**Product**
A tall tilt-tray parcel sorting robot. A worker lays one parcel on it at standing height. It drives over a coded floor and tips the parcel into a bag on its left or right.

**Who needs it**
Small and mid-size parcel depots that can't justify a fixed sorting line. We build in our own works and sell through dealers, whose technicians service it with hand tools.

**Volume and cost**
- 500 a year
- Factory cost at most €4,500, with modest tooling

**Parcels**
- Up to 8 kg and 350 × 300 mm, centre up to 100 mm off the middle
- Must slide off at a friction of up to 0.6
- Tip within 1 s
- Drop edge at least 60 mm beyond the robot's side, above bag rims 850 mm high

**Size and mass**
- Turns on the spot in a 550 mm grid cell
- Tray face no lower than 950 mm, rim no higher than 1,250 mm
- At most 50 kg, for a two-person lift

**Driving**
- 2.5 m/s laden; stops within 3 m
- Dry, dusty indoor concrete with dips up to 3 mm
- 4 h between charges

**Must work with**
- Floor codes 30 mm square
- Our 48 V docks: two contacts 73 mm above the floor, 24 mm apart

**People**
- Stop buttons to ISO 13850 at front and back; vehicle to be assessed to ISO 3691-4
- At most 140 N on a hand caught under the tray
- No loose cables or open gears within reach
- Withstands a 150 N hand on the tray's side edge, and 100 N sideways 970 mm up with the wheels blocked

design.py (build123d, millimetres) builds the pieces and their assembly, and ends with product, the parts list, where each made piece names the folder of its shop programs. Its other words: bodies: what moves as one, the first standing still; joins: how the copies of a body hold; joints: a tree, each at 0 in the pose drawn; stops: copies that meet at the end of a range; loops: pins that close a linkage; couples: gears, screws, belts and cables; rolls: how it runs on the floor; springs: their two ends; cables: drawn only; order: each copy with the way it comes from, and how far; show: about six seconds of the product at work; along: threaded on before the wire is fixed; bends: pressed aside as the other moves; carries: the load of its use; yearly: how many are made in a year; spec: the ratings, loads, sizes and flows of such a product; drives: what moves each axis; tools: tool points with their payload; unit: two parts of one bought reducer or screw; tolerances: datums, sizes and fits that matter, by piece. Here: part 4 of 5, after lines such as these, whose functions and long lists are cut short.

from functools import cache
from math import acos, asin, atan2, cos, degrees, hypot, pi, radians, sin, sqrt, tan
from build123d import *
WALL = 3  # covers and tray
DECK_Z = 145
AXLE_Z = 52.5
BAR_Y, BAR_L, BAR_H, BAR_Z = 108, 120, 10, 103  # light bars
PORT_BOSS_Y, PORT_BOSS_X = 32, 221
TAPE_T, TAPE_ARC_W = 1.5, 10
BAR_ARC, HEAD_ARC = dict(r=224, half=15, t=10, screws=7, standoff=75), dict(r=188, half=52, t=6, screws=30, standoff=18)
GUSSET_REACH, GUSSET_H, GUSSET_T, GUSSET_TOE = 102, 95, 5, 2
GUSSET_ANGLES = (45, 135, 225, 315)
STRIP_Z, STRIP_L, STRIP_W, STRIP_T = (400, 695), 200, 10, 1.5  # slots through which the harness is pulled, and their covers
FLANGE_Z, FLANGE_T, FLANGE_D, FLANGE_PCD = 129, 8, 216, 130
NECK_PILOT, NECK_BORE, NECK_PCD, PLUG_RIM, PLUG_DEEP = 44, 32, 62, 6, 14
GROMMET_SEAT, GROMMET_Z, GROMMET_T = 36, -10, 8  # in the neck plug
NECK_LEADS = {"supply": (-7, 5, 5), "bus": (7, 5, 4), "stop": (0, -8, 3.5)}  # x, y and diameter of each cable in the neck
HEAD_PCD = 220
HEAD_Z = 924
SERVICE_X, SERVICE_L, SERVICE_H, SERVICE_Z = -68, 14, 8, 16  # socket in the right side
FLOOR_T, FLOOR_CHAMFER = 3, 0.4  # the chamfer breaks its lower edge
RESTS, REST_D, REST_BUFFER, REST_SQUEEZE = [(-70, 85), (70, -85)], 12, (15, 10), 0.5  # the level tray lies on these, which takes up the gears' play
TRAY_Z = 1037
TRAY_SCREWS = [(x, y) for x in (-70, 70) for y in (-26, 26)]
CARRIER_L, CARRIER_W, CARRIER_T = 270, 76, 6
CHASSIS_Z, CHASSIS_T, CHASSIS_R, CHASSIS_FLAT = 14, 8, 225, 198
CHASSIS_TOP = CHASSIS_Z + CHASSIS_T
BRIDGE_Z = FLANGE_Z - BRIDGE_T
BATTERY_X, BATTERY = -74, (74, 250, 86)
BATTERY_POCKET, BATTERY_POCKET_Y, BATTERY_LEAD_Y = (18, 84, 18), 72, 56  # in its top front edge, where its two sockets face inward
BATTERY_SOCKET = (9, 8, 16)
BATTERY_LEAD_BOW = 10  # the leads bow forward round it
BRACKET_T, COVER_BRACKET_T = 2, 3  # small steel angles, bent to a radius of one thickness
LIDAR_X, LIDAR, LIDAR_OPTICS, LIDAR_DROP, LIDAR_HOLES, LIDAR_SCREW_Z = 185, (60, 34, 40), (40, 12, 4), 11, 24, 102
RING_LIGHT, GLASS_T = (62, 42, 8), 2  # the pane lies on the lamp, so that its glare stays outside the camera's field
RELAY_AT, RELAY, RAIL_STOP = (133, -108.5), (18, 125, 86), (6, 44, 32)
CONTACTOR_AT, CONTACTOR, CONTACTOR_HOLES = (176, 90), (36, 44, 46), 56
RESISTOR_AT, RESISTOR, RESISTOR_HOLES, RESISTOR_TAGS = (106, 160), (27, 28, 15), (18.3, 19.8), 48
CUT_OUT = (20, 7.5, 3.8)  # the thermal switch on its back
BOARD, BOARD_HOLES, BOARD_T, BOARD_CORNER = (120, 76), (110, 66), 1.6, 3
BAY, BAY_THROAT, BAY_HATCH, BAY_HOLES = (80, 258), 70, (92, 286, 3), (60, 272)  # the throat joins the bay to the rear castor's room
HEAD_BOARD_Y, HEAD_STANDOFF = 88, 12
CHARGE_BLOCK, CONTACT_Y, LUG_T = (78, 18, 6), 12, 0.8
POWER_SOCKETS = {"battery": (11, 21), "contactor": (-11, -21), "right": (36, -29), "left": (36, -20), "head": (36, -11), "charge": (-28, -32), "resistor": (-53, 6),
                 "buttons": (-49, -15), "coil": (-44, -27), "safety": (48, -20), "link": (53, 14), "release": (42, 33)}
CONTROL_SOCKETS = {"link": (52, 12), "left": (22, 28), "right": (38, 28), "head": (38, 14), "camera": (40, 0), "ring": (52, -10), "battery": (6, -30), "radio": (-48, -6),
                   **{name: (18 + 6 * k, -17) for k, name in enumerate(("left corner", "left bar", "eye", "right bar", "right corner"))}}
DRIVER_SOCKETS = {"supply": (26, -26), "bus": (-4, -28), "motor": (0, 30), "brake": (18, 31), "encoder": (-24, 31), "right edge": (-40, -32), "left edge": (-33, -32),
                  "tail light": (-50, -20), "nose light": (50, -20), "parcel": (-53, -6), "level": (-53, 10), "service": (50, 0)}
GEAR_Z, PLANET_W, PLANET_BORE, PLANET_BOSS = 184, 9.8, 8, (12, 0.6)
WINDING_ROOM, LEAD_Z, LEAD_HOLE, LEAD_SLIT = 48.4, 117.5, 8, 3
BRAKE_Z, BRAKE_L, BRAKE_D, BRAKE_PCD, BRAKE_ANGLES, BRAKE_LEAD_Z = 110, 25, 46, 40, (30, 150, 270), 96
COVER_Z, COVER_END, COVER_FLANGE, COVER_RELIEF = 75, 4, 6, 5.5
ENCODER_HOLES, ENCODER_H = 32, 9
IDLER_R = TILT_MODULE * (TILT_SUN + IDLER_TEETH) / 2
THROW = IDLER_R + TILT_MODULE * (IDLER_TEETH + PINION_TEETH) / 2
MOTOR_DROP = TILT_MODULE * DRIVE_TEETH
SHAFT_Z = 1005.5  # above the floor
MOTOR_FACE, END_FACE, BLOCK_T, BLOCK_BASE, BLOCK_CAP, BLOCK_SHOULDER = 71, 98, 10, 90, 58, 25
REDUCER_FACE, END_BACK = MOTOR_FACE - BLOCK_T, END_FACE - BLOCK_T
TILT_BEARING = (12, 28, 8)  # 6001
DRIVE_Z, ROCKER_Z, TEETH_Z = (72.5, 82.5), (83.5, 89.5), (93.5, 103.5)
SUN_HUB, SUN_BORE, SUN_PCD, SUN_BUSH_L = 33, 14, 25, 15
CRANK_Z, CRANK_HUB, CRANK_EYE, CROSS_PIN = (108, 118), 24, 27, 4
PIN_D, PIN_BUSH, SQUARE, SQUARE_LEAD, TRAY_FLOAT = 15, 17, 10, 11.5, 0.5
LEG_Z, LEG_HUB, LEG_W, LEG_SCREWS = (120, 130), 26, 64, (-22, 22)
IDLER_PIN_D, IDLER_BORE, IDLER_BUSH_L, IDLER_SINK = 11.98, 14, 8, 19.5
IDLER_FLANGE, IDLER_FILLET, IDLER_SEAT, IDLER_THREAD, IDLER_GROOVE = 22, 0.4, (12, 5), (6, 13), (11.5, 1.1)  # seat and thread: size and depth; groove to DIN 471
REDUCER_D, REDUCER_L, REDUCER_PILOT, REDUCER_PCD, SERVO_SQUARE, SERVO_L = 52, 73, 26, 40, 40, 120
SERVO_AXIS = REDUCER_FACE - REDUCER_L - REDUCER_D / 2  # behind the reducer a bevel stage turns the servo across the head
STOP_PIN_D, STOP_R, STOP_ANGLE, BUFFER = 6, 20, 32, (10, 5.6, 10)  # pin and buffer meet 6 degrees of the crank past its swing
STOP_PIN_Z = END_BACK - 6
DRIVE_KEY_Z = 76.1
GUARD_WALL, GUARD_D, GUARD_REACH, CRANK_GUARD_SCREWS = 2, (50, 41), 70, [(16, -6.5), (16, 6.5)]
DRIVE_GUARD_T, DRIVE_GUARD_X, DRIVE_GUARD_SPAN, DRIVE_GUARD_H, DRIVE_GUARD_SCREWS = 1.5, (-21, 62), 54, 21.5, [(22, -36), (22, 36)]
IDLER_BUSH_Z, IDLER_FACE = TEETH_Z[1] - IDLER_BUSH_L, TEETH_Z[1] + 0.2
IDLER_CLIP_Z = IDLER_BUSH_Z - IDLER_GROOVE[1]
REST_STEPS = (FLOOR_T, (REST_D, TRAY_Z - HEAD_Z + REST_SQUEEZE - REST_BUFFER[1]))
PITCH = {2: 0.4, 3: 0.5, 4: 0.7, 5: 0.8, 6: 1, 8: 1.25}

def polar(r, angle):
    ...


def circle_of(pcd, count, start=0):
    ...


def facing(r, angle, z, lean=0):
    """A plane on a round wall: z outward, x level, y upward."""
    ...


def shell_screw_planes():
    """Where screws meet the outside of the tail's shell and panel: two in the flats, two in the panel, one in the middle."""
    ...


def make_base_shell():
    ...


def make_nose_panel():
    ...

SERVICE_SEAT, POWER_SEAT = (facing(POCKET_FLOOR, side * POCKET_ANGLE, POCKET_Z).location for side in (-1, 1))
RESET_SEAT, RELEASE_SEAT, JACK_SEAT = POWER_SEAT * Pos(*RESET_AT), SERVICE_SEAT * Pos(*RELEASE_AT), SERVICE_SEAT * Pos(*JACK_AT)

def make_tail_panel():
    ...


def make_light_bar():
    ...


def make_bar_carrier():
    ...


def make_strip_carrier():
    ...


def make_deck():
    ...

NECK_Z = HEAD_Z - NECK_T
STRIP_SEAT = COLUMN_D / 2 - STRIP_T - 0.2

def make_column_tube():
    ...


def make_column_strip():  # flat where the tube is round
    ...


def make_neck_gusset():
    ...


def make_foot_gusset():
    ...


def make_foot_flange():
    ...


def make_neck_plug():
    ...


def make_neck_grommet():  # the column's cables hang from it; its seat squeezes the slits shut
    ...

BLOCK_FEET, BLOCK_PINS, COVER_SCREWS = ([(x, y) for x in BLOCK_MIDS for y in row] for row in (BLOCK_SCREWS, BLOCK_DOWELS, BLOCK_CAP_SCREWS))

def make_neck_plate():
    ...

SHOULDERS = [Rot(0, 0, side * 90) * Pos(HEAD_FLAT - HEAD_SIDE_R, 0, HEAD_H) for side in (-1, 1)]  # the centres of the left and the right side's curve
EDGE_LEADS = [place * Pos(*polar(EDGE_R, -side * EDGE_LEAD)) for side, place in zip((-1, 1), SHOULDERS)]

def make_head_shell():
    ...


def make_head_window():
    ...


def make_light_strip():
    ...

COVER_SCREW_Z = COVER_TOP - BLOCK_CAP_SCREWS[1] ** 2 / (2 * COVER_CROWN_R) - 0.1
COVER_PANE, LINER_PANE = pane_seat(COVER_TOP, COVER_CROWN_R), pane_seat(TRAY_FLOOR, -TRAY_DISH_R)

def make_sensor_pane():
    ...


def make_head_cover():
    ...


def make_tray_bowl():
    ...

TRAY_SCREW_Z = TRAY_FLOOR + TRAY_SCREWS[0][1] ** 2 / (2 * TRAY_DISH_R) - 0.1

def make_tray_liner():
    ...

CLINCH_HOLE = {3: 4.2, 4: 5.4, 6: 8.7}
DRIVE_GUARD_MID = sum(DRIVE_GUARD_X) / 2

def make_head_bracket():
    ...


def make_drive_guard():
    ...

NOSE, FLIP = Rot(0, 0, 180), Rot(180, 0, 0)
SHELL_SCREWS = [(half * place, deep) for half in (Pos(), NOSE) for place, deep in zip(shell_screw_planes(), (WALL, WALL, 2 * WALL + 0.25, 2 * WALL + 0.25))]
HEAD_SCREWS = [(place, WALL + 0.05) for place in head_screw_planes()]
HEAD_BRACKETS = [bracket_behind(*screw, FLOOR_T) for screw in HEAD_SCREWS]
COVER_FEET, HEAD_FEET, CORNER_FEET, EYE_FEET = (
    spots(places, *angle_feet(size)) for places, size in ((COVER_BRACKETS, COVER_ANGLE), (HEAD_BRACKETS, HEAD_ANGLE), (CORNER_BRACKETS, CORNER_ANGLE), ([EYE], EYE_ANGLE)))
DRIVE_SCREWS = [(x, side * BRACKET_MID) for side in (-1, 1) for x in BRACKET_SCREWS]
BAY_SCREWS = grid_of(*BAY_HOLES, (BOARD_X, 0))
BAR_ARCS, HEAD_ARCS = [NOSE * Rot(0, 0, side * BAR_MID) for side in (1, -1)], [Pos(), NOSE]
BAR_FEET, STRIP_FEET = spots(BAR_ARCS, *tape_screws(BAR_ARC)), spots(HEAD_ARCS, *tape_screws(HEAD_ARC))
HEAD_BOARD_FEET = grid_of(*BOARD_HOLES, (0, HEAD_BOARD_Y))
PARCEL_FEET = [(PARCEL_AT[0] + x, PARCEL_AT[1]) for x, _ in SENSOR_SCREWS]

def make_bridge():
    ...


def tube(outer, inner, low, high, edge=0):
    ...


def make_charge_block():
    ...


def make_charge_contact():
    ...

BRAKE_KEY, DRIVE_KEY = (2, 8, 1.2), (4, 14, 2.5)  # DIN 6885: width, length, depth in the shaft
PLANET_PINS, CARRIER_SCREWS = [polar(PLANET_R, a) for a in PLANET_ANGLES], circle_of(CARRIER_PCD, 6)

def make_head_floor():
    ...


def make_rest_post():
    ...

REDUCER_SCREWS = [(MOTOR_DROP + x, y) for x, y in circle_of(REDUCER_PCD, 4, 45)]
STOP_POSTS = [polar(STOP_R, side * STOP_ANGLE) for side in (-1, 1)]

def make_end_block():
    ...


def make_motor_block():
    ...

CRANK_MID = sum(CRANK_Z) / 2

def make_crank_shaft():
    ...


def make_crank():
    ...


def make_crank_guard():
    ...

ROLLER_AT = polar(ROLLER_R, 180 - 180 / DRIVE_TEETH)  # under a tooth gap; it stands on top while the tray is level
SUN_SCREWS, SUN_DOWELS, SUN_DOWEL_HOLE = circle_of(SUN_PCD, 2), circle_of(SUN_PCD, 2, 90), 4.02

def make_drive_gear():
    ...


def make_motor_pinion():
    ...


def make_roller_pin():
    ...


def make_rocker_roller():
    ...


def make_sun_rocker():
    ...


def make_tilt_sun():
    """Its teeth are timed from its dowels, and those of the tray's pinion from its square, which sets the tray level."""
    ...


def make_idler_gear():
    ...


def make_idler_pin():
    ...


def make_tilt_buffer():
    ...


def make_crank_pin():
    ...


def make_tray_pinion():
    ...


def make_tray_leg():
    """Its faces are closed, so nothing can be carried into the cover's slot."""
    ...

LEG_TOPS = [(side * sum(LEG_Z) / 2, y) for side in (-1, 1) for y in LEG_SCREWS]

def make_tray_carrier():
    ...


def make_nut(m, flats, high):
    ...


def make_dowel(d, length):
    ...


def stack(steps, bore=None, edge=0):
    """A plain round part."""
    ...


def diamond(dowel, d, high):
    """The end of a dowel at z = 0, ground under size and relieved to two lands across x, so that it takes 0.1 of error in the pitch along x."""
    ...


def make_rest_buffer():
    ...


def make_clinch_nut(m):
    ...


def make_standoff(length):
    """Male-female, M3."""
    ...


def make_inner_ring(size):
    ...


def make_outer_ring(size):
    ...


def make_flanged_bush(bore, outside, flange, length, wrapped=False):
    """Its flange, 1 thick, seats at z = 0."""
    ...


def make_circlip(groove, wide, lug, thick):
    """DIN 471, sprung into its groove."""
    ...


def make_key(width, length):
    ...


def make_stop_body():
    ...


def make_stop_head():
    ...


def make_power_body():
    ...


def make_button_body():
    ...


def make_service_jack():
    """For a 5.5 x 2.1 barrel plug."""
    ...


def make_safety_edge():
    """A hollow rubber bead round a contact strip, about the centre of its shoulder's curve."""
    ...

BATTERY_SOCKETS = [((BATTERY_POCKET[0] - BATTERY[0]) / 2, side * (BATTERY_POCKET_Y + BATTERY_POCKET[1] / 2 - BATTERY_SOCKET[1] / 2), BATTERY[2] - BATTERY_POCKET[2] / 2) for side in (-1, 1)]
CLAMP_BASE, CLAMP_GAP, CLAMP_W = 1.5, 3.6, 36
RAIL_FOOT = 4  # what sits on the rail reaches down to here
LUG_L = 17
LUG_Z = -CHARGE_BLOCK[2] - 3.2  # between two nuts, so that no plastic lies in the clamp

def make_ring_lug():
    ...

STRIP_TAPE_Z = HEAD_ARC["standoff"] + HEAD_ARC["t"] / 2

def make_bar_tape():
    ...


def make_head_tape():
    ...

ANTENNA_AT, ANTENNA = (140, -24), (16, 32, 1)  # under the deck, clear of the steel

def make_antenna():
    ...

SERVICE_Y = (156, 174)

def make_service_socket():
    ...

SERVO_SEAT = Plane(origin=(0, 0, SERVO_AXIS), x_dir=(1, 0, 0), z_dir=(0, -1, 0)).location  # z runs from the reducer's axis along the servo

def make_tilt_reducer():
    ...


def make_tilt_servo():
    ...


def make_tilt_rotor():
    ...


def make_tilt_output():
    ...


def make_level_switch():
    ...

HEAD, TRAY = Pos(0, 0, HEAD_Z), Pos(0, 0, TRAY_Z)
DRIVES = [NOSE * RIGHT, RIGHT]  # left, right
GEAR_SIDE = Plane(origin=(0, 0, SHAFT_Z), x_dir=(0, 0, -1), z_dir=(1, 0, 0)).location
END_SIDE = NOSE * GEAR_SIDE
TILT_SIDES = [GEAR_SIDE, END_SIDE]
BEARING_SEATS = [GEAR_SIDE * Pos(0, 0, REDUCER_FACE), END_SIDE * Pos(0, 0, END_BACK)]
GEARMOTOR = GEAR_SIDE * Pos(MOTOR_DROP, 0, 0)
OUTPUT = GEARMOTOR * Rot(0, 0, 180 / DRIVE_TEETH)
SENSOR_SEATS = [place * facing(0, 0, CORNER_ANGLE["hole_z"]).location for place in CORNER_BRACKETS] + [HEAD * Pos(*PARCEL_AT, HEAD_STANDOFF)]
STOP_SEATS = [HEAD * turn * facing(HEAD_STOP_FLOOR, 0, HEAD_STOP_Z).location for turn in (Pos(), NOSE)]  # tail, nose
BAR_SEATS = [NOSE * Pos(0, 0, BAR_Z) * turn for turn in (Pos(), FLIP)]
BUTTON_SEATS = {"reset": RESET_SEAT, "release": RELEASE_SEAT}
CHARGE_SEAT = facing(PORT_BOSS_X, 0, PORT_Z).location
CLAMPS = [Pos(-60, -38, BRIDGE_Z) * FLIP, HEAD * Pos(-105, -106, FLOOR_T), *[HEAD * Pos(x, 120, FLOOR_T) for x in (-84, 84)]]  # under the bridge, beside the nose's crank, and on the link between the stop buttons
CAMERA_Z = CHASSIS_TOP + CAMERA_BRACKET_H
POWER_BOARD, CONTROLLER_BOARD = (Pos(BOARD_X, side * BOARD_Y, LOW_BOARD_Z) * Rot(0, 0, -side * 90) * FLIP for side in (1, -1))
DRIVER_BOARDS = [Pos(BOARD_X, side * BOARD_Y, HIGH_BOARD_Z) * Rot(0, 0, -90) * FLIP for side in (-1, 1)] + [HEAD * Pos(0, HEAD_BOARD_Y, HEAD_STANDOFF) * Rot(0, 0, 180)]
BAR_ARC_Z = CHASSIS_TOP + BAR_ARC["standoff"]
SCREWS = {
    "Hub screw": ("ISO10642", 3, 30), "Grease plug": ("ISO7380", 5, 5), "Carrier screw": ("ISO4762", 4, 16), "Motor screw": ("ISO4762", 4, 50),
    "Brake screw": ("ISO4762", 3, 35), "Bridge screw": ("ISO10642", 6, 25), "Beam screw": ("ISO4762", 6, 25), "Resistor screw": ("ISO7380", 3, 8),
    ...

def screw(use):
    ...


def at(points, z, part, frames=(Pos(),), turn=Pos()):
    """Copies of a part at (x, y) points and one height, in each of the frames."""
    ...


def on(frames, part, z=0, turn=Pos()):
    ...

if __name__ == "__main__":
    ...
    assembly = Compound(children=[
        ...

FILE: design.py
        *at(BAY_SCREWS, CHASSIS_Z - BAY_HATCH[2], screw("Hatch screw"), turn=FLIP),  # Hatch screw
        Pos(0, 0, BRIDGE_Z) * make_bridge(),  # Bridge-1
        *at(DRIVE_SCREWS, FLANGE_Z, screw("Bridge screw")),  # Bridge screw
        make_column_tube(),  # Column tube-1
        Pos(0, 0, FLANGE_Z) * make_foot_flange(),  # Foot flange-1
        *on([Rot(0, 0, a) * Pos(0, GUSSET_T / 2, DECK_Z) for a in GUSSET_ANGLES], make_foot_gusset(), turn=Rot(90, 0, 0)),  # Foot gusset
        *on([Rot(0, 0, a) * Pos(0, -GUSSET_T / 2, NECK_Z) for a in GUSSET_ANGLES], make_neck_gusset(), turn=Rot(-90, 0, 0)),  # Neck gusset
        Pos(0, 0, NECK_Z) * make_neck_plug(),  # Neck plug-1
        Pos(0, 0, NECK_Z + GROMMET_Z) * make_neck_grommet(),  # Neck grommet-1
        *on([facing(STRIP_SEAT, a, z).location for a in (0, 180) for z in STRIP_Z], make_column_strip()),  # Column strip
        *at(circle_of(FLANGE_PCD, 6), FLANGE_Z + FLANGE_T, screw("Foot screw")),  # Foot screw
        make_deck(),  # Deck-1
        *on([Pos(), NOSE], make_base_shell()),  # Base shell
        make_tail_panel(),  # Tail panel-1
        NOSE * make_nose_panel(),  # Nose panel-1
        *on([place for place, deep in SHELL_SCREWS if deep == WALL] + [HEAD * place for place, _ in HEAD_SCREWS], screw("Side screw")),  # Side screw
        *on([place for place, deep in SHELL_SCREWS if deep > WALL] + [NOSE * shell_screw_planes()[4]], screw("Panel screw")),  # Panel screw
        NOSE * shell_screw_planes()[4] * Pos(0, 0, -2 * WALL - 0.04) * FLIP * make_nut(4, 7, 3.2),  # Panel nut-1
        *on(BAR_SEATS, make_light_bar()),  # Light bar
        *at(BAR_FEET, CHASSIS_TOP, make_standoff(BAR_ARC["standoff"])),  # Bar standoff
        *on(BAR_ARCS, make_bar_carrier(), BAR_ARC_Z),  # Bar carrier
        *at(BAR_FEET, BAR_ARC_Z + BAR_ARC["t"], screw("Bar screw")),  # Bar screw
        *on(BAR_ARCS, make_bar_tape()),  # Bar tape
        Pos(*ANTENNA_AT, DECK_Z - WALL) * make_antenna(),  # Antenna-1
        *on(STOP_SEATS, make_stop_body()),  # Stop body
        *on(STOP_SEATS, make_stop_head()),  # Stop head
        *on(STOP_SEATS, tube(20, 16, -4, 0), 0.5 - WALL),  # Stop nut
        POWER_SEAT * make_power_body(),  # Power body-1
        POWER_SEAT * stack((-0.5, (14.5, 2.3)), edge=0.3),  # Power button-1
        POWER_SEAT * Pos(0, 0, -2.5 - WALL) * make_nut(19, 22, 3),  # Power nut-1
        RESET_SEAT * make_button_body(),  # Reset body-1
        RESET_SEAT * stack((-0.5, (9, 1.8)), edge=0.3),  # Reset button-1
        RELEASE_SEAT * make_button_body(),  # Release body-1
        RELEASE_SEAT * stack((-0.5, (9, 1.8)), edge=0.3),  # Release button-1
        *on(BUTTON_SEATS.values(), make_nut(12, 14, 2), 0.5 - WALL, FLIP),  # Button nut
        JACK_SEAT * make_service_jack(),  # Service jack-1
        JACK_SEAT * Pos(0, 0, 0.5 - WALL) * FLIP * make_nut(8, 10, 2),  # Jack nut-1
        CHARGE_SEAT * Pos(0, 0, -CHARGE_BLOCK[2]) * make_charge_block(),  # Charge block-1
        *at(circle_of(2 * CONTACT_Y, 2), 0, make_charge_contact(), [CHARGE_SEAT]),  # Charge contact
        *at(circle_of(2 * CONTACT_Y, 2), LUG_Z, make_ring_lug(), [CHARGE_SEAT], Rot(0, 180, 0)),  # Contact lug
        *at(circle_of(2 * CONTACT_Y, 2), 0, make_nut(4, 7, 3.2), [CHARGE_SEAT * Pos(0, 0, z) for z in (-CHARGE_BLOCK[2], LUG_Z - LUG_T)], FLIP),  # Contact nut
        *at(circle_of(2 * PORT_BOSS_Y, 2), -CHARGE_BLOCK[2], screw("Block screw"), [CHARGE_SEAT], FLIP),  # Block screw
        Pos(0, 0, NECK_Z) * make_neck_plate(),  # Neck plate-1
        *at(circle_of(NECK_PCD, 6), HEAD_Z, screw("Neck screw")),  # Neck screw
        HEAD * make_head_floor(),  # Head floor-1
        *at(circle_of(HEAD_PCD, 6, 30), HEAD_Z + FLOOR_T, make_clinch_nut(6)),  # Floor nut
        *at(circle_of(HEAD_PCD, 6, 30), NECK_Z, screw("Head screw"), turn=FLIP),  # Head screw
        *at(HEAD_BOARD_FEET + PARCEL_FEET, HEAD_Z, tube(CLINCH_HOLE[3], 3, 0, HEAD_STANDOFF)),  # Floor standoff
        *at(STRIP_FEET, HEAD_Z, tube(CLINCH_HOLE[3], 3, 0, HEAD_ARC["standoff"])),  # Strip standoff
        *on([HEAD * place for place in HEAD_ARCS], make_strip_carrier(), HEAD_ARC["standoff"]),  # Strip carrier
        *at(STRIP_FEET, HEAD_Z + HEAD_ARC["standoff"] + HEAD_ARC["t"], screw("Strip screw")),  # Strip screw
        *on([HEAD * place for place in HEAD_BRACKETS], make_head_bracket()),  # Head bracket
        *at(HEAD_FEET, HEAD_Z + FLOOR_T + BRACKET_T, screw("Head bracket screw")),  # Head bracket screw
        *at(RESTS, HEAD_Z, make_rest_post()),  # Rest post
        *at(RESTS, HEAD_Z, screw("Rest screw"), turn=FLIP),  # Rest screw
        *at(RESTS, HEAD_Z + REST_STEPS[-1][1], make_rest_buffer()),  # Rest buffer
        GEAR_SIDE * make_motor_block(),  # Motor block-1
        END_SIDE * make_end_block(),  # End block-1
        *at(BLOCK_PINS[::2], HEAD_Z, make_dowel(4, 10)),  # Block dowel
        *at(BLOCK_PINS[1::2], HEAD_Z, diamond(make_dowel(4, 10), 4, FLOOR_T), turn=Rot(0, 0, 90)),  # Block diamond
        *at(BLOCK_FEET, HEAD_Z, screw("Tilt block screw"), turn=FLIP),  # Tilt block screw
        *on(BEARING_SEATS, make_outer_ring(TILT_BEARING)),  # Tilt bearing outer
        *on(BEARING_SEATS, make_inner_ring(TILT_BEARING)),  # Tilt bearing inner
        GEARMOTOR * make_tilt_reducer(),  # Tilt reducer-1
        GEARMOTOR * SERVO_SEAT * make_tilt_servo(),  # Tilt servo-1
        GEARMOTOR * SERVO_SEAT * make_tilt_rotor(),  # Tilt rotor-1
        OUTPUT * make_tilt_output(),  # Tilt output-1
        *at(REDUCER_SCREWS, MOTOR_FACE, screw("Reducer screw"), [GEAR_SIDE]),  # Reducer screw
        OUTPUT * make_motor_pinion(),  # Motor pinion-1
        OUTPUT * Pos(*ROLLER_AT) * make_roller_pin(),  # Roller pin-1
        OUTPUT * Pos(*ROLLER_AT) * make_rocker_roller(),  # Rocker roller-1
        GEAR_SIDE * make_crank_shaft(),  # Crank shaft-1
        GEAR_SIDE * Pos(TILT_BEARING[0] / 2 - DRIVE_KEY[2], 0, DRIVE_KEY_Z) * Rot(0, 90, 0) * make_key(*DRIVE_KEY[:2]),  # Drive key-1
        GEAR_SIDE * make_drive_gear(),  # Drive gear-1
        END_SIDE * Pos(-STOP_R, 0, STOP_PIN_Z) * Rot(0, 90, 0) * make_dowel(STOP_PIN_D, 28),  # Stop pin-1
        *at(STOP_POSTS, END_BACK - BUFFER[2], make_dowel(STOP_PIN_D, 20), [END_SIDE]),  # Stop post
        *at(STOP_POSTS, END_BACK - BUFFER[2], make_tilt_buffer(), [END_SIDE]),  # Tilt buffer
        END_SIDE * Pos(THROW, 0, END_BACK) * make_level_switch(),  # Level switch-1
        GEAR_SIDE * Pos(0, 0, ROCKER_Z[0]) * make_sun_rocker(),  # Sun rocker-1
        GEAR_SIDE * make_tilt_sun(),  # Tilt sun-1
        GEAR_SIDE * Pos(0, 0, ROCKER_Z[1]) * tube(SUN_BORE, 12.02, 0, SUN_BUSH_L, 0.2),  # Sun bush-1
        *at(SUN_DOWELS, ROCKER_Z[0], make_dowel(4, 16), [GEAR_SIDE]),  # Sun dowel
        *at(SUN_SCREWS, TEETH_Z[1], screw("Sun screw"), [GEAR_SIDE]),  # Sun screw
        *on(TILT_SIDES, make_crank(), CRANK_Z[0]),  # Crank
        *at([(0, CRANK_HUB / 2)], CRANK_MID, make_dowel(CROSS_PIN, CRANK_HUB), TILT_SIDES, Rot(90, 0, 0)),  # Cross pin
        *at([(THROW, 0)], CRANK_Z[0], make_flanged_bush(PIN_D, PIN_BUSH, 23, 12, wrapped=True), TILT_SIDES, FLIP),  # Crank bush
        GEAR_SIDE * Pos(0, 0, TEETH_Z[0]) * make_crank_guard(),  # Crank guard-1
        GEAR_SIDE * Pos(DRIVE_GUARD_MID, 0, MOTOR_FACE) * Rot(0, 0, 90) * make_drive_guard(),  # Drive guard-1
        *at(CRANK_GUARD_SCREWS, CRANK_Z[0] - GUARD_WALL, screw("Guard screw"), [GEAR_SIDE], FLIP),  # Guard screw
        *at(DRIVE_GUARD_SCREWS, MOTOR_FACE + DRIVE_GUARD_T, screw("Guard screw"), [GEAR_SIDE]),  # Guard screw
        GEAR_SIDE * Pos(IDLER_R, 0, 0) * make_idler_gear(),  # Idler gear-1
        GEAR_SIDE * Pos(IDLER_R, 0, IDLER_BUSH_Z) * tube(IDLER_BORE, 12.02, 0, IDLER_BUSH_L, 0.3),  # Idler bush-1
        GEAR_SIDE * Pos(IDLER_R, 0, 0) * make_idler_pin(),  # Idler pin-1
        GEAR_SIDE * Pos(IDLER_R, 0, IDLER_CLIP_Z) * make_circlip(IDLER_GROOVE[0], 1.8, 3.3, 1),  # Idler circlip-1
        GEAR_SIDE * Pos(IDLER_R, 0, CRANK_Z[1]) * screw("Idler screw"),  # Idler screw-1
        GEAR_SIDE * Pos(THROW, 0, 0) * make_tray_pinion(),  # Tray pinion-1
        END_SIDE * Pos(THROW, 0, 0) * make_crank_pin(),  # Crank pin-1
        *at([(THROW, 0)], LEG_Z[0], make_tray_leg(), TILT_SIDES),  # Tray leg
        *at([(THROW, 0)], LEG_Z[1], tube(15, 5.3, 0, 1.2), TILT_SIDES),  # Leg washer
        *at([(THROW, 0)], LEG_Z[1] + 1.2, screw("Leg screw"), TILT_SIDES),  # Leg screw
        HEAD * make_head_shell(),  # Head shell-1
        *on([HEAD, HEAD * NOSE], make_head_window()),  # Head window
        *on([HEAD, HEAD * NOSE], make_light_strip()),  # Light strip
        *on([HEAD * place for place in HEAD_ARCS], make_head_tape()),  # Head tape
        *on([HEAD * place for place in SHOULDERS], make_safety_edge()),  # Safety edge
        HEAD * make_service_socket(),  # Service socket-1
        HEAD * make_head_cover(),  # Head cover-1

        *at(COVER_SCREWS, HEAD_Z + COVER_SCREW_Z, screw("Cover screw")),  # Cover screw
        TRAY * make_tray_carrier(),  # Tray carrier-1
        *at(LEG_TOPS, TRAY_Z + CARRIER_T, screw("Tray carrier screw")),  # Tray carrier screw
        TRAY * make_tray_bowl(),  # Tray bowl-1
        TRAY * make_tray_liner(),  # Tray liner-1
        *on([HEAD * COVER_PANE, TRAY * LINER_PANE], make_sensor_pane()),  # Sensor pane
        *at(TRAY_SCREWS, TRAY_Z + TRAY_SCREW_Z, screw("Tray screw")),  # Tray screw
    ])


# ================================================================ the product
def copies(name, count, first=1):
    return [f"{name}-{k}" for k in range(first, first + count)]


def of(k, *names, each=1):
    """The copies of these pieces that belong to side k (0 or 1)."""
    return [copy for name in names for copy in copies(name, each, k * each + 1)]


def put(names, way=(0, 0, 1), travel=60):
    return {"put": [names] if isinstance(names, str) else names, "from": [round(v, 5) for v in way], "travel": travel}


def group(name, first, *steps):
    return {"group": name, "steps": [{"put": [first] if isinstance(first, str) else first}, *steps]}


def outward(place, sign=1):
    return tuple(place.z_axis.direction * sign)


def made(name, material, finish, **more):
    return {name: {"folder": name.lower().replace(" ", "_"), "material": material, "finish": finish, **more}}


def unit(bought, parts):
    """The pieces of one bought unit: name -> material, finish, grams and its threads."""
    return {name: {"bought": bought, "material": material, "finish": finish, "grams": grams, **({"threads": threads} if threads else {})} for name, (material, finish, grams, *threads) in parts.items()}


def thread(male, d, low, high, at=(0, 0), pitch=None):
    return {"male": male, "d": d, "pitch": pitch or PITCH[d], "from": [*at, low], "to": [*at, high]}


def hinge(name, on, moves, at, axis, **more):
    return {"name": name, "type": "hinge", "on": on, "moves": moves, "at": list(at), "axis": list(axis), **more}


def slide(name, moves, place, axis, span):
    return {"name": name, "type": "slide", "on": "frame", "moves": moves, "at": list(place.position), "axis": list(axis), "range": span}


ABOVE, BELOW, AFT, FORE, ACROSS = (0, 0, 1), (0, 0, -1), (1, 0, 0), (-1, 0, 0), (0, 1, 0)
SIDES, ENDS = ("left", "right"), ("front", "rear")
ALUMINIUM, GEAR_STEEL = "aluminium 6061-T6", "case-hardening steel 16MnCr5"
SILVER, GREY, BLACK, GLOW = "#d3d4d6 paint", "#8a8f98 paint", "#15161a plastic", "#9db8ff plastic"


def drive_steps(k):
    """One wheel drive, built on its bracket."""
    out, back, side = outward(DRIVES[k]), outward(DRIVES[k], -1), SIDES[k]
    one = lambda name: f"{name}-{k + 1}"
    rings = lambda name, n: [f"{name} outer-{n}", f"{name} inner-{n}"]
    planets = [group(f"planet {n}", f"Planet gear-{n}", put(f"Planet bush-{n}", out, 15)) for n in range(3 * k + 1, 3 * k + 4)]
    return [
        group(f"{side} carrier", one("Planet carrier"), put(one("Shaft seal"), back, 20)),
        group(f"{side} housing", one("Motor housing"), put(one("Wave washer"), out, 45), put(of(k, "Motor stator", "Motor windings"), out, 35)),
        group(f"{side} rotor", one("Motor shaft"), put(one("Motor rotor"), out, 75), put(rings("Front bearing", k + 1), out, 45), put(rings("Rear bearing", k + 1), back, 55)),
        # The tyre is injection moulded on the knurled and primed rim
        group(f"{side} wheel", one("Wheel rim"), {"put": [one("Tyre")], "in_place": "poured"}, put(rings("Wheel bearing", 2 * k + 1), back, 15), put(rings("Wheel bearing", 2 * k + 2), out, 40)),
        *planets,
        group(
            f"{side} drive", one("Drive bracket"),
            put(f"@{side} carrier", out, 15), put(of(k, "Carrier screw", each=6), back, 30),
            put(f"@{side} rotor", back, 60), put(f"@{side} housing", back, 90), put(one("Brake plate"), back, 50), put(one("Brake key"), tuple(DRIVES[k].x_axis.direction), 10),
            put(of(k, "Brake body", "Brake armature", "Brake disc"), back, 50), put(of(k, "Brake screw", each=3), back, 40),
            put(one("Motor cover"), back, 50), put(of(k, "Motor screw", each=4), back, 60), put(of(k, "Lead grommet", each=2), ABOVE, 10),
            put(of(k, "Encoder body", "Encoder wheel"), back, 20), put(of(k, "Encoder screw", each=2), back, 15),
            put(f"@{side} wheel", out, 45), put(one("Wheel circlip"), out, 35),
            *[put("@" + planet["group"], out, 30) for planet in planets], put(of(k, "Planet screw", each=3), out, 40),
            put(one("Ring gear"), out, 30), put(one("Hub disc"), out, 15), put(of(k, "Hub screw", each=6), out, 40), put(one("Grease plug"), out, 15),
        ),
    ]


def bracket_groups(name, count, first_nut, screws):
    return [group(f"{name} {n + 1}", f"{name}-{n + 1}", put(f"Bracket nut-{first_nut + n}", outward(screws[n][0], -1), 5)) for n in range(count)]


def sensor_nuts(n):
    return put(of(n - 1, "Sensor nut", each=2), outward(SENSOR_SEATS[n - 1], -1), 5)


def sensor_steps(n):
    return [put(f"Range sensor-{n}", outward(SENSOR_SEATS[n - 1]), 20), put(of(n - 1, "Sensor screw", each=2), outward(SENSOR_SEATS[n - 1]), 15)]


def tape_steps(carrier, tape, places):
    groups = [group(f"{carrier} {n}", f"{carrier}-{n}", put(f"{tape}-{n}", tuple(place.x_axis.direction), 10)) for n, place in enumerate(places, 1)]
    return groups + [put("@" + taped["group"], ABOVE, 10) for taped in groups]


def panel_steps(seat, parts, nut):
    return [put(parts, outward(seat), 60), put(nut, outward(seat, -1), 40)]


def stop_steps(k):
    return panel_steps(STOP_SEATS[k], of(k, "Stop body", "Stop head"), f"Stop nut-{k + 1}")


BASE_ORDER = [
    {"put": ["Chassis-1"]},
    *drive_steps(0), *drive_steps(1), put("@left drive", ABOVE, 80), put("@right drive", ABOVE, 80),
    put(copies("Drive dowel", 2) + copies("Drive diamond", 2), BELOW, 20), put(copies("Drive screw", 8), BELOW, 30),
    put("Antistatic strap-1", BELOW, 10), put("Bracket screw-25", BELOW, 15),
    put(copies("Castor post", 2), ABOVE, 10), put(copies("Post screw", 2), BELOW, 30),
    *bracket_groups("Cover bracket", 8, 1, SHELL_SCREWS), *[put(f"@Cover bracket {n}", ABOVE, 10) for n in range(1, 9)], put(copies("Bracket screw", 16), ABOVE, 10),
    *[group(f"corner sensor {n}", f"Corner bracket-{n}", sensor_nuts(n), *sensor_steps(n)) for n in (1, 2)], put("@corner sensor 1", ABOVE, 20), put("@corner sensor 2", ABOVE, 20),
    group("camera", "Camera bracket-1", put(copies("Sensor nut", 2, 5), ABOVE, 5), put("Floor camera-1", ABOVE, 20), put(copies("Camera screw", 4), BELOW, 10),
          put("Ring light-1", BELOW, 20), put("Camera window-1", BELOW, 10), put(copies("Light screw", 2), BELOW, 20)),
    put("@camera", ABOVE, 100), put(["Motor contactor-1", "Brake resistor-1", "Relay rail-1"], ABOVE, 100), put("Thermal switch-1", ABOVE, 10),
    put(copies("Bracket screw", 8, 17) + copies("Resistor screw", 2) + copies("Rail screw", 2), ABOVE, 10),
    put("Safety relay-1", FORE, 30), put("Rail stop-1", AFT, 10), put("Rail stop-2", FORE, 10),
    group("battery strap", "Battery strap-1", put(copies("Battery pad", 2), BELOW, 10), put("Edge strip-1", FORE, 10), put("Edge strip-2", AFT, 10)),
    put("@battery strap", ABOVE, 110), put(copies("Battery screw", 2), ABOVE, 15),
    put("Battery-1", BELOW, 100), put("Battery hatch-1", BELOW, 10), put(copies("Hatch screw", 4), BELOW, 15),  # it is plugged in last, before the nose's shell goes on
    *[group(f"{end} pillar", f"Castor pillar-{k + 1}", put(f"Guide bush-{k + 1}", way, 15)) for k, (end, way) in enumerate(zip(ENDS, (AFT, FORE)))],
    group("castors", "Castor beam-1", put(copies("Castor plate", 2), BELOW, 10), put(copies("Beam pin", 4), BELOW, 30), put(copies("Beam screw", 4), BELOW, 30),
          *[put(of(k, "Castor top", "Castor fork", "Castor wheel"), BELOW, 10) for k in (0, 1)], put(copies("Castor screw", 8), BELOW, 15),
          put("@front pillar", FORE, 15), put("@rear pillar", AFT, 15)),
    put("@castors", ABOVE, 130), put(copies("Pillar screw", 4), BELOW, 30), put(copies("Bump stop", 2), ABOVE, 35), put(copies("Castor spring", 2), ABOVE, 40),
    put(copies("Post washer", 2), ABOVE, 10), put(copies("Post cap screw", 2), ABOVE, 20),
    group("eye", "Eye bracket-1", put("Obstacle lidar-1", FORE, 10), put(copies("Eye screw", 2), AFT, 15)),
    group("bridge", "Bridge-1", put("Cable clamp-1", BELOW, 10), put("@eye", BELOW, 10), put(copies("Eye screw", 2, 3), BELOW, 15), put(copies("Low standoff", 8), BELOW, 10)),
    put("@bridge", ABOVE, 40), put(["Drive dowel-3", "Drive diamond-3"], ABOVE, 25), put(copies("Bridge screw", 8), ABOVE, 30),
    put(copies("Bar standoff", 4), ABOVE, 10), *tape_steps("Bar carrier", "Bar tape", BAR_ARCS), put(copies("Bar screw", 4), ABOVE, 20),
]
COLUMN_ORDER = [
    group("column", "Column tube-1", put("Foot flange-1", BELOW, 20), put("Neck plug-1", ABOVE, 25),
          *[put([f"Foot gusset-{n + 1}", f"Neck gusset-{n + 1}"], (*polar(1, a), 0), 70) for n, a in enumerate(GUSSET_ANGLES)],
          put(copies("Column strip", 2), AFT, 10), put(copies("Column strip", 2, 3), FORE, 10), put("Neck grommet-1", ABOVE, 20)),
    put("@column", ABOVE, 20), put(copies("Foot screw", 6), ABOVE, 25), group("deck", "Deck-1", put("Antenna-1", BELOW, 5)), put("@deck", ABOVE, 820),
    put("Neck plate-1", ABOVE, 15), put(copies("Neck screw", 6), ABOVE, 25),
]
HEAD_ORDER = [  # bushes, dowels and pins that have no shoulder are pressed flush with a face
    group("end block", "End block-1", put(of(1, "Tilt bearing outer", "Tilt bearing inner"), AFT, 15), put([*copies("Stop post", 2), "Level switch-1"], AFT, 25),
          put(copies("Tilt buffer", 2), AFT, 15), put(of(1, "Block dowel", "Block diamond"), BELOW, 12)),
    group("crank shaft", "Crank shaft-1", put("Stop pin-1", ABOVE, 30)),
    group("roller", "Roller pin-1", put("Rocker roller-1", FORE, 20)), group("motor pinion", "Motor pinion-1", put("@roller", AFT, 15)),
    group("rocker", "Sun rocker-1", put(copies("Sun dowel", 2), AFT, 15)), group("sun", "Tilt sun-1", put("Sun bush-1", FORE, 20)),
    group("idler", "Idler gear-1", put("Idler bush-1", AFT, 15)),
    group("tail crank", "Crank-1", put("Crank bush-1", FORE, 15), put("Crank guard-1", FORE, 15), put(copies("Guard screw", 2), FORE, 20),
          put("Idler pin-1", FORE, 20), put("Idler screw-1", AFT, 20), put("@idler", FORE, 20), put("Idler circlip-1", FORE, 10), put("Tray pinion-1", FORE, 30)),
    group("nose crank", "Crank-2", put("Crank bush-2", AFT, 15), put("Crank pin-1", AFT, 30)),
    group(
        "tilt unit", "Motor block-1", put(of(0, "Tilt bearing outer", "Tilt bearing inner"), FORE, 15), put(of(0, "Block dowel", "Block diamond"), BELOW, 12),
        put(["Tilt reducer-1", "Tilt servo-1", "Tilt rotor-1", "Tilt output-1"], FORE, 30), put(copies("Reducer screw", 4), AFT, 25),
        put("@motor pinion", AFT, 20), put("@crank shaft", FORE, 65), put("@end block", FORE, 50), {"put": ["Drive key-1"], "path": [[0, 0, -3], [20, 0, 0]]}, put("Drive gear-1", AFT, 55),
        put("@rocker", AFT, 40), put("Drive guard-1", AFT, 50), put(copies("Guard screw", 2, 3), AFT, 20), put("@sun", AFT, 35), put(copies("Sun screw", 2), AFT, 25),
        put("@tail crank", AFT, 35), put("@nose crank", FORE, 25), put(copies("Cross pin", 2), ACROSS, 30),
        *[put(f"{name}-{k + 1}", outward(TILT_SIDES[k]), 20) for k in (0, 1) for name in ("Tray leg", "Leg washer", "Leg screw")],
    ),
    *bracket_groups("Head bracket", 4, 9, HEAD_SCREWS),
    group(
        "head frame", "Head floor-1", put(copies("Floor nut", 6), ABOVE, 10), put(copies("Floor standoff", 6) + copies("Strip standoff", 4), BELOW, 20), put(copies("Cable clamp", 3, 2), ABOVE, 10),
        *[put(f"@Head bracket {n}", ABOVE, 10) for n in range(1, 5)], put(copies("Head bracket screw", 8), ABOVE, 10),
        put("Driver board-3", ABOVE, 15), put(copies("Board screw", 4, 9), ABOVE, 10), *sensor_steps(3),
        put("@tilt unit", ABOVE, 30), put(copies("Tilt block screw", 4), BELOW, 20),
        put(copies("Rest post", 2), ABOVE, 10), put(copies("Rest screw", 2), BELOW, 20), put(copies("Rest buffer", 2), ABOVE, 15),
    ),
    put("@head frame", ABOVE, 20), put(copies("Head screw", 6), BELOW, 150), *tape_steps("Strip carrier", "Head tape", HEAD_ARCS), put(copies("Strip screw", 4), ABOVE, 15),
    group("tail window", "Head window-1", *stop_steps(0)), group("nose window", "Head window-2", *stop_steps(1)),
    group("head shell", "Head shell-1", put("Light strip-1", AFT, 30), put("Light strip-2", FORE, 30), put("@tail window", AFT, 60), put("@nose window", FORE, 60),
          put("Service socket-1", ACROSS, 25), put(copies("Safety edge", 2), ABOVE, 10)),
    put("@head shell", ABOVE, 130), *[put(f"Side screw-{n + 5}", outward(place), 15) for n, (place, _) in enumerate(HEAD_SCREWS)],
    group("head cover", "Head cover-1", put("Sensor pane-1", outward(COVER_PANE), 5)), put("@head cover", ABOVE, 40), put(copies("Cover screw", 4), ABOVE, 15),
    group("liner", "Tray liner-1", put("Sensor pane-2", outward(LINER_PANE), 5)),
    put("Tray carrier-1", ABOVE, 10), put(copies("Tray carrier screw", 4), ABOVE, 20), put("Tray bowl-1", ABOVE, 15), put("@liner", ABOVE, 50), put(copies("Tray screw", 4), ABOVE, 25),
]
COVER_ORDER = [
    group("charge block", "Charge block-1", put(copies("Charge contact", 2), AFT, 20), put(copies("Contact nut", 2), FORE, 15),
          put(copies("Contact lug", 2), FORE, 15), put(copies("Contact nut", 2, 3), FORE, 15)),
    group("tail panel", "Tail panel-1", *panel_steps(POWER_SEAT, ["Power body-1", "Power button-1"], "Power nut-1"),
          *panel_steps(RESET_SEAT, ["Reset body-1", "Reset button-1"], "Button nut-1"), *panel_steps(RELEASE_SEAT, ["Release body-1", "Release button-1"], "Button nut-2"),
          *panel_steps(JACK_SEAT, "Service jack-1", "Jack nut-1"), put("@charge block", FORE, 15), put(copies("Block screw", 2), FORE, 20)),
    group("nose shell", "Nose panel-1", put(copies("Light bar", 2), AFT, 15), put("Base shell-2", AFT, 60),
          put("Panel screw-5", outward(NOSE * shell_screw_planes()[4]), 20), put("Panel nut-1", outward(NOSE * shell_screw_planes()[4], -1), 10)),
    put("@nose shell", FORE, 240), put("Base shell-1", AFT, 240), put("@tail panel", AFT, 90),
    *[put(f"Side screw-{n + 1}", outward(place), 15) for n, place in enumerate(p for p, deep in SHELL_SCREWS if deep == WALL)],
    *[put(f"Panel screw-{n + 1}", outward(place), 20) for n, place in enumerate(p for p, deep in SHELL_SCREWS if deep > WALL)],
]
BAY_ORDER = [  # every lead ends in the bay; each pair of boards is plugged from below as soon as it hangs
    put(copies("Driver board", 2), BELOW, 110), put(copies("High standoff", 8), BELOW, 10), put(["Power board-1", "Controller board-1"], BELOW, 70), put(copies("Board screw", 8), BELOW, 10),
    put("Board hatch-1", BELOW, 10), put(copies("Hatch screw", 4, 5), BELOW, 15),
]


# ================================================================ harness
BEND = 3.6  # radius of a bend, in diameters
LOW_RUN, MAIN_RUN, MID_RUN, TOP_RUN = 45, 34, 84, 102  # under the lower boards, thin and thick; under the drivers; and to the column's foot
RISER_X, NOSE_RUN = 35, BRIDGE_Z - CLAMP_BASE - CLAMP_GAP / 2  # before the boards, and under the bridge
LANE = 3.5  # between the two stacks, cables rise this far to either side of the middle


def lead(d, *corners, finish="black rubber"):
    """A cable along straight runs, with every corner rounded."""
    points = [Vector(corner) for corner in corners]
    ways = [(b - a).normalized() for a, b in zip(points, points[1:])]
    through = [(points[0], ways[0])]
    for corner, before, after in zip(points[1:], ways, ways[1:]):
        back = BEND * d * tan(radians(before.get_angle(after)) / 2)
        through += [(corner - before * back, before), (corner + after * back, after)]
    through.append((points[-1], ways[-1]))
    return {"d": d, "finish": finish, "through": [["frame", [round(v, 2) for v in point], [round(v, 4) for v in way]] for point, way in through]}


def point_of(place, x, y, z):
    return tuple((place * Pos(x, y, z)).position)


def socket(board, spot, level):
    """The way out of a socket, to the level of a run."""
    x, y, z = point_of(board, *spot, BOARD_T + 1)
    return [(x, y, z), (x, y, level)]


def power(name, level=LOW_RUN):
    return socket(POWER_BOARD, POWER_SOCKETS[name], level)


def control(name, level=LOW_RUN):
    return socket(CONTROLLER_BOARD, CONTROL_SOCKETS[name], level)


def driver(k, name, level):
    """The way into a driver's socket."""
    return socket(DRIVER_BOARDS[k], DRIVER_SOCKETS[name], level)[::-1]


def riser(x, y, low, high):
    return [(x, y, low), (x, y, high)]


BATTERY_PLUG, CONTACTOR_PLUG = (point_of(POWER_BOARD, *POWER_SOCKETS[name], BOARD_T + 4.5) for name in ("battery", "contactor"))
RELAY_TOP, RELAY_RUN, CONTACTOR_FACE = CHASSIS_TOP + RAIL_FOOT + RELAY[2], 130, CONTACTOR_AT[0] - CONTACTOR[0] / 2


def from_battery(side, level):
    """Out of a socket in the pack's front, up, and aft over its strap."""
    x, y, z = point_of(Pos(BATTERY_X, 0, CHASSIS_Z), *BATTERY_SOCKETS[side > 0])
    return [(x, y - side * BATTERY_SOCKET[1] / 2, z), (x - BATTERY_LEAD_BOW, side * BATTERY_LEAD_Y, level), (-22, side * BATTERY_LEAD_Y, level)]


def from_relay(across, y, level=RELAY_RUN):
    """Up out of a terminal in the safety relay's top."""
    return riser(RELAY_AT[0] + across, y, RELAY_TOP, level)


def charge_lead(side, finish):
    """From one pin of the charge socket (1 is its plus), between castor and contactor, and down into a contact's lug."""
    (u, v), (x, y, z) = POWER_SOCKETS["charge"], point_of(CHARGE_SEAT, -side * CONTACT_Y, LUG_L - 6, LUG_Z - 2.2)
    aside, high = 58 - 3 * side, z + 21 + 3 * side
    return lead(3, *socket(POWER_BOARD, (u + 2.5 * side, v), LOW_RUN), (150, aside, LOW_RUN), *riser(203 - 3 * side, aside, LOW_RUN, high), *riser(x, y, high, z), finish=finish)


def from_chopper(pin, level):
    """From one of the four pins of the chopper's socket, out past the bay's end."""
    u, v = POWER_SOCKETS["resistor"]
    start = socket(POWER_BOARD, (u, v + 3.96 * (pin - 2.5)), level)
    return [*start, (start[0][0], BAY[1] / 2 + 6, level)]


def resistor_lead(pin, side):
    return lead(2, *from_chopper(pin, LOW_RUN + 5), *riser(RESISTOR_AT[0] + side * RESISTOR_TAGS / 2, RESISTOR_AT[1], LOW_RUN + 5, CHASSIS_TOP + RESISTOR[2] / 2 + 1.2))


def to_wheel_driver(k, name, d, start, x, y, level, **more):
    """From a lower board, up between the stacks, and into a wheel's driver."""
    return lead(d, *start, *riser(x, y, start[1][2], level), *driver(k, name, level), **more)


POWER_TABS = point_of(POWER_SEAT, 0, -3.5, -34)
RESET_TABS, RELEASE_TABS, JACK_TABS = (point_of(seat, 0, 2, -19) for seat in (RESET_SEAT, RELEASE_SEAT, JACK_SEAT))
CUT_OUT_Z = CHASSIS_TOP + RESISTOR[2] + CUT_OUT[2] / 2
SUPPLY_CABLES = [
    lead(8, *from_battery(1, 112), (20, BATTERY_LEAD_Y, BATTERY_PLUG[2]), BATTERY_PLUG),
    lead(8, CONTACTOR_PLUG, (CONTACTOR_FACE, *CONTACTOR_PLUG[1:])),
    lead(4, *power("coil"), (135, 100, LOW_RUN), (CONTACTOR_FACE, 100, LOW_RUN)),
    to_wheel_driver(0, "supply", 5, power("left", MAIN_RUN), 74, LANE, MID_RUN - 4), to_wheel_driver(1, "supply", 5, power("right", MAIN_RUN), 83, LANE, MID_RUN - 2),
    charge_lead(1, "red rubber"), charge_lead(-1, "black rubber"), resistor_lead(1, 1), resistor_lead(2, -1),
    lead(2, *from_chopper(3.5, CUT_OUT_Z), (87, 143, CUT_OUT_Z), (87, RESISTOR_AT[1], CUT_OUT_Z), (RESISTOR_AT[0] - CUT_OUT[0] / 2, RESISTOR_AT[1], CUT_OUT_Z)),
    lead(4, *power("buttons", MAIN_RUN), (*POWER_TABS[:2], MAIN_RUN), POWER_TABS), lead(2, point_of(POWER_SEAT, 3.5, 3.5, -34), RESET_TABS),
    lead(3, *power("release", 28), (66, -22, 28), *riser(120, -26, 28, 124), (121, -46, 124), (148, -54, 124), (*RELEASE_TABS[:2], 126), RELEASE_TABS), lead(2, point_of(RELEASE_SEAT, 0, -2, -19), JACK_TABS),
    lead(4, *power("safety", 38), *riser(132, -36, 38, RELAY_RUN), *from_relay(4, -74)[::-1]),
]
CONTROL_CABLES = [
    lead(4, *power("link", 24), *control("link", 24)[::-1], finish="grey rubber"),
    to_wheel_driver(0, "bus", 4.5, control("left", 38), 102, -LANE, MID_RUN, finish="grey rubber"),
    to_wheel_driver(1, "bus", 4.5, control("right", 44), 88.5, LANE, MID_RUN + 6, finish="grey rubber"),
    lead(3.5, *control("camera", MAIN_RUN), *riser(56, -LANE, MAIN_RUN, 95), (16, -10, 95)),
    lead(2.5, *control("ring", 54), *riser(46, -LANE, 54, CAMERA_Z - 6), (RING_LIGHT[0] / 2, 0, CAMERA_Z - 6)),
    lead(3, *from_battery(-1, 108), (10, -BATTERY_LEAD_Y, LOW_RUN), *control("battery")[::-1]),
    lead(1.2, *control("radio", 54), (121, -50, 54), *riser(134, -22, 54, DECK_Z - WALL - ANTENNA[2])),
]


def wheel_leads(k):
    """Up out of a wheel's motor, brake and encoder, and round into the driver from below."""
    up = lambda z, start, level: [point_of(DRIVES[k], 0, y, z) for y in (start, level - AXLE_Z)]
    side = 2 * k - 1
    return [
        lead(5, *up(LEAD_Z, WINDING_ROOM / 2, 103), (27, side * 110, 103), (39, side * 103, MID_RUN), *driver(k, "motor", MID_RUN)),
        lead(2.5, *up(BRAKE_LEAD_Z, BRAKE_D / 2, 94), *driver(k, "brake", 92)),
        lead(3.5, *up(COVER_Z - ENCODER_H / 2, 18, 89), *driver(k, "encoder", 89)),
    ]


DRIVE_CABLES = wheel_leads(0) + wheel_leads(1)


def to_nose(name, until, *corners, d=3, x=RISER_X):
    """Up before the boards, and forward over the battery."""
    start = control(name)
    y = start[0][1]
    return lead(d, *start, *riser(x, y, LOW_RUN, NOSE_RUN), (until, y, NOSE_RUN), *corners)


def from_above(seat, level):
    """The way down into a range sensor."""
    x, y, z = point_of(seat, 0, 6.5, 7)
    return riser(x, y, level, z)


def to_tape(arc, place, side, z):
    """The way in behind a tape's arc, and onto the tape's end."""
    r, half = arc["r"] + TAPE_T / 2, arc["half"]
    return [point_of(place * Rot(0, 0, side * half), *spot, z) for spot in ((r - 28, side * 11), (r, side * 11), (r, 0))]


CROSS_RUN = 107  # the right side's leads cross under the eye bracket
NOSE_CABLES = [
    to_nose("left corner", -119, *from_above(SENSOR_SEATS[0], NOSE_RUN), x=RISER_X - 11),
    to_nose("right corner", -85, (-119, -25, CROSS_RUN), *from_above(SENSOR_SEATS[1], CROSS_RUN)),
    to_nose("left bar", -150, *to_tape(BAR_ARC, BAR_ARCS[0], -1, BAR_Z)),
    to_nose("right bar", -95, (-128, -31, CROSS_RUN), (-160, 36, CROSS_RUN), *to_tape(BAR_ARC, BAR_ARCS[1], 1, BAR_Z)),
    to_nose("eye", -140, (-165, -27, NOSE_RUN), (-LIDAR_X, -27, NOSE_RUN), d=3.5),
]
HEAD_RUN = HEAD_Z + 38  # over the head's driver
STOP_TABS = point_of(STOP_SEATS[1], 3.5, 0, -31)
_, CLAMP_Y, FLOOR_RUN = point_of(CLAMPS[1], 0, 0, CLAMP_BASE + CLAMP_GAP / 2)


def up_column(name, start, y, level, *corners, **more):
    """Under the bridge to the column's foot, up, and through the neck's grommet."""
    *spot, d = NECK_LEADS[name]
    return lead(d, *start, (27, y, level), (27, y, 200), (*spot, 860), *corners, **more)


def to_driver(name):
    x, y, _ = NECK_LEADS[name]
    return [(x, y, HEAD_Z + 1), (x, 58, HEAD_RUN + 12), *driver(2, name, HEAD_RUN + 12)]


COLUMN_CABLES = [
    up_column("supply", [*power("head", MAIN_RUN), *riser(65, LANE, MAIN_RUN, TOP_RUN)], 8, TOP_RUN, *to_driver("supply")),
    up_column("bus", [*control("head", 40), *riser(66, -LANE, 40, TOP_RUN)], 0, TOP_RUN, *to_driver("bus"), finish="grey rubber"),
    up_column("stop", [*from_relay(-5, -58, 138), *riser(126, -LANE, 138, 112), (50, -LANE, 112)], -8, 112, (*NECK_LEADS["stop"][:2], HEAD_Z + 12), (-50, CLAMP_Y, FLOOR_RUN),
              (STOP_TABS[0], CLAMP_Y, FLOOR_RUN), (STOP_TABS[0], -40, STOP_TABS[2]), STOP_TABS, finish="yellow rubber"),
]
SERVO_Z = SHAFT_Z - MOTOR_DROP
EDGE_ENDS = [point_of(HEAD * place, 0, 0, 0) for place in EDGE_LEADS]
SERVO_SIDE, SWITCH_Z = SERVO_AXIS - SERVO_SQUARE / 2, SHAFT_Z - THROW


def servo_lead(name, d, y, out, level):
    """Out of the servo's side, across between its reducer and the end block, and down into the driver."""
    down = driver(2, name, level)
    return lead(d, (SERVO_SIDE, y, level), (SERVO_SIDE - out, y, level), (SERVO_SIDE - out, down[0][1], level), *down)


def stop_link(way):
    """From a stop button (1 is the tail's), past its crank, and down to the head's floor."""
    x, y, z = point_of(STOP_SEATS[way < 0], 3.5 * way, 0, -31)
    return [(x, y, z), (x, 40, z), (x, 106, FLOOR_RUN), (100 * way, 132, FLOOR_RUN)]


HEAD_CABLES = [
    lead(3.5, *stop_link(-1), *stop_link(1)[::-1], finish="yellow rubber"),  # puts the tail's button in series with the nose's
    servo_lead("motor", 5, -50, 18.5, SERVO_Z - 6), servo_lead("brake", 2.5, -100, 10, SERVO_Z - 13), servo_lead("encoder", 3.5, -135, 13, SERVO_Z + 13),
    lead(2.5, point_of(END_SIDE, THROW, 0, END_BACK - 9), (-69, 0, SWITCH_Z), (-69, 38, SWITCH_Z), (16, 38, SWITCH_Z), (28, 42, HEAD_RUN + 4), (50, 54, HEAD_RUN + 4), *driver(2, "level", HEAD_RUN + 4)),
    lead(3, point_of(SENSOR_SEATS[2], 14.5, 0, 8), point_of(SENSOR_SEATS[2], 29, 0, 8), (56, -25, FLOOR_RUN), (56, 34, FLOOR_RUN), (56, 46, HEAD_RUN + 6), *driver(2, "parcel", HEAD_RUN + 6)),
    *[lead(2.5, *to_tape(HEAD_ARC, HEAD * place, side, STRIP_TAPE_Z)[::-1], (side * 76, 120, HEAD_RUN), *driver(2, name, HEAD_RUN))
      for name, place, side in zip(("tail light", "nose light"), HEAD_ARCS, (1, -1))],
    lead(2.5, EDGE_ENDS[0], (*EDGE_ENDS[0][:2], HEAD_Z + 50), (50, -100, FLOOR_RUN), (50, 32, FLOOR_RUN), (38, 44, HEAD_RUN - 4), *driver(2, "left edge", HEAD_RUN - 4)),
    lead(2.5, EDGE_ENDS[1], (*EDGE_ENDS[1][:2], HEAD_RUN + 12), *driver(2, "right edge", HEAD_RUN + 12)),
    lead(3, (SERVICE_X, SERVICE_Y[0], HEAD_Z + SERVICE_Z), *riser(SERVICE_X, 136, HEAD_Z + SERVICE_Z, HEAD_RUN + 8), *driver(2, "service", HEAD_RUN + 8)),
]

PLANETS = [(n + 1, SIDES[n // 3], (DRIVES[n // 3] * Pos(*PLANET_PINS[n % 3], GEAR_Z)).position) for n in range(6)]
TILT_RATIO = 50  # of the bought reducer

product = {
    "name": "Tilt-tray parcel sorting robot",
    "yearly": 500,
    "pieces": {
        **made("Chassis", "mild steel S235", "black paint"), **made("Bridge", "mild steel S235", "black paint"), **made("Drive bracket", ALUMINIUM, "aluminium"),
        **made("Planet carrier", "steel C45", "steel"), **made("Motor shaft", GEAR_STEEL, "steel"), **made("Planet gear", GEAR_STEEL, "steel"),
        **made("Ring gear", "alloy steel 42CrMo4", "steel"), **made("Motor housing", ALUMINIUM, "black anodised aluminium"), **made("Motor cover", ALUMINIUM, "black anodised aluminium"),
        **made("Brake plate", "steel C45", "steel"), **made("Wheel rim", ALUMINIUM, "aluminium"), **made("Hub disc", ALUMINIUM, "aluminium"), **made("Tyre", "TPU", "black rubber"),
        **made("Castor plate", ALUMINIUM, "aluminium"), **made("Castor pillar", ALUMINIUM, "aluminium"), **made("Castor beam", "steel C45", "blackened steel"),
        **made("Castor post", "free-cutting steel 11SMnPb30", "zinc steel"), **made("Rest post", ALUMINIUM, "aluminium"),
        **made("Castor spring", "spring steel", "blackened steel"), **made("Bump stop", "TPU", "black rubber"),
        **{k: v for name in ("Tilt buffer", "Neck grommet") for k, v in made(name, "rubber NR", "black rubber").items()},
        **{k: v for name in ("Cover bracket", "Head bracket", "Corner bracket", "Eye bracket", "Camera bracket", "Battery hatch", "Board hatch", "Battery strap", "Drive guard") for k, v in made(name, "steel DC01", "zinc steel").items()},
        **made("Bar carrier", ALUMINIUM, "aluminium"), **made("Strip carrier", ALUMINIUM, "aluminium"), **made("Sensor pane", "acrylic", "clear"),
        **made("Camera window", "acrylic", "clear"), **made("Charge block", "acetal (POM)", BLACK), **made("Charge contact", "brass C360", "nickel"),
        **made("Power board", "FR4", "green"), **made("Controller board", "FR4", "green"), **made("Driver board", "FR4", "green"),
        **made("Column tube", "aluminium 6063-T6", GREY), **made("Foot flange", ALUMINIUM, GREY), **made("Foot gusset", ALUMINIUM, GREY), **made("Neck gusset", ALUMINIUM, GREY),
        **made("Neck plug", ALUMINIUM, GREY), **made("Neck plate", ALUMINIUM, GREY), **made("Column strip", "acrylic", BLACK),
        **made("Deck", "PC-ABS", SILVER), **made("Base shell", "PC-ABS", SILVER), **made("Nose panel", "PC-ABS", BLACK), **made("Tail panel", "PC-ABS", BLACK), **made("Light bar", "PC", GLOW),
        **made("Head floor", "aluminium 5052-H32", SILVER), **made("Head shell", "PC-ABS", SILVER), **made("Head window", "PC", BLACK),
        **made("Light strip", "acrylic", GLOW), **made("Head cover", "ABS", BLACK), **made("Crank guard", "PC-ABS", BLACK),
        **made("End block", ALUMINIUM, "aluminium"), **made("Motor block", ALUMINIUM, "aluminium"), **made("Crank shaft", "alloy steel 42CrMo4", "blackened steel"),
        **made("Crank", "alloy steel 42CrMo4", "blackened steel"), **made("Crank pin", "alloy steel 42CrMo4", "blackened steel"), **made("Sun rocker", "alloy steel 42CrMo4", "steel"),
        **made("Idler pin", "alloy steel 42CrMo4", "blackened steel"),
        **{k: v for name in ("Drive gear", "Motor pinion", "Tilt sun", "Idler gear", "Tray pinion", "Roller pin", "Rocker roller") for k, v in made(name, GEAR_STEEL, "steel").items()},
        **made("Tray leg", "aluminium 7075-T6", "black anodised aluminium"), **made("Tray carrier", ALUMINIUM, "black anodised aluminium"),
        **made("Tray bowl", "ABS", "#96989d plastic"), **made("Tray liner", "ABS", "#96989d plastic"),
        **{use: {"bought": f"{standard} {'M' * (standard != 'TAPPING')}{m}x{length}"} for use, (standard, m, length) in SCREWS.items()},
        **{name: {"bought": size} for name, size in {
            "Block dowel": "ISO2338 4x10", "Sensor nut": "CLINCH M3", "Bracket nut": "CLINCH M4", "Floor nut": "CLINCH M6", "Floor standoff": "STANDOFF M3x12",
            "Strip standoff": "STANDOFF M3x18", "Panel nut": "ISO4032 M4", "Contact nut": "ISO4032 M4",
            "Front bearing outer": "BEARING 6901", "Front bearing inner": "BEARING 6901", "Rear bearing outer": "BEARING 698", "Rear bearing inner": "BEARING 698",
            "Tilt bearing outer": "BEARING 6001", "Tilt bearing inner": "BEARING 6001"}.items()},
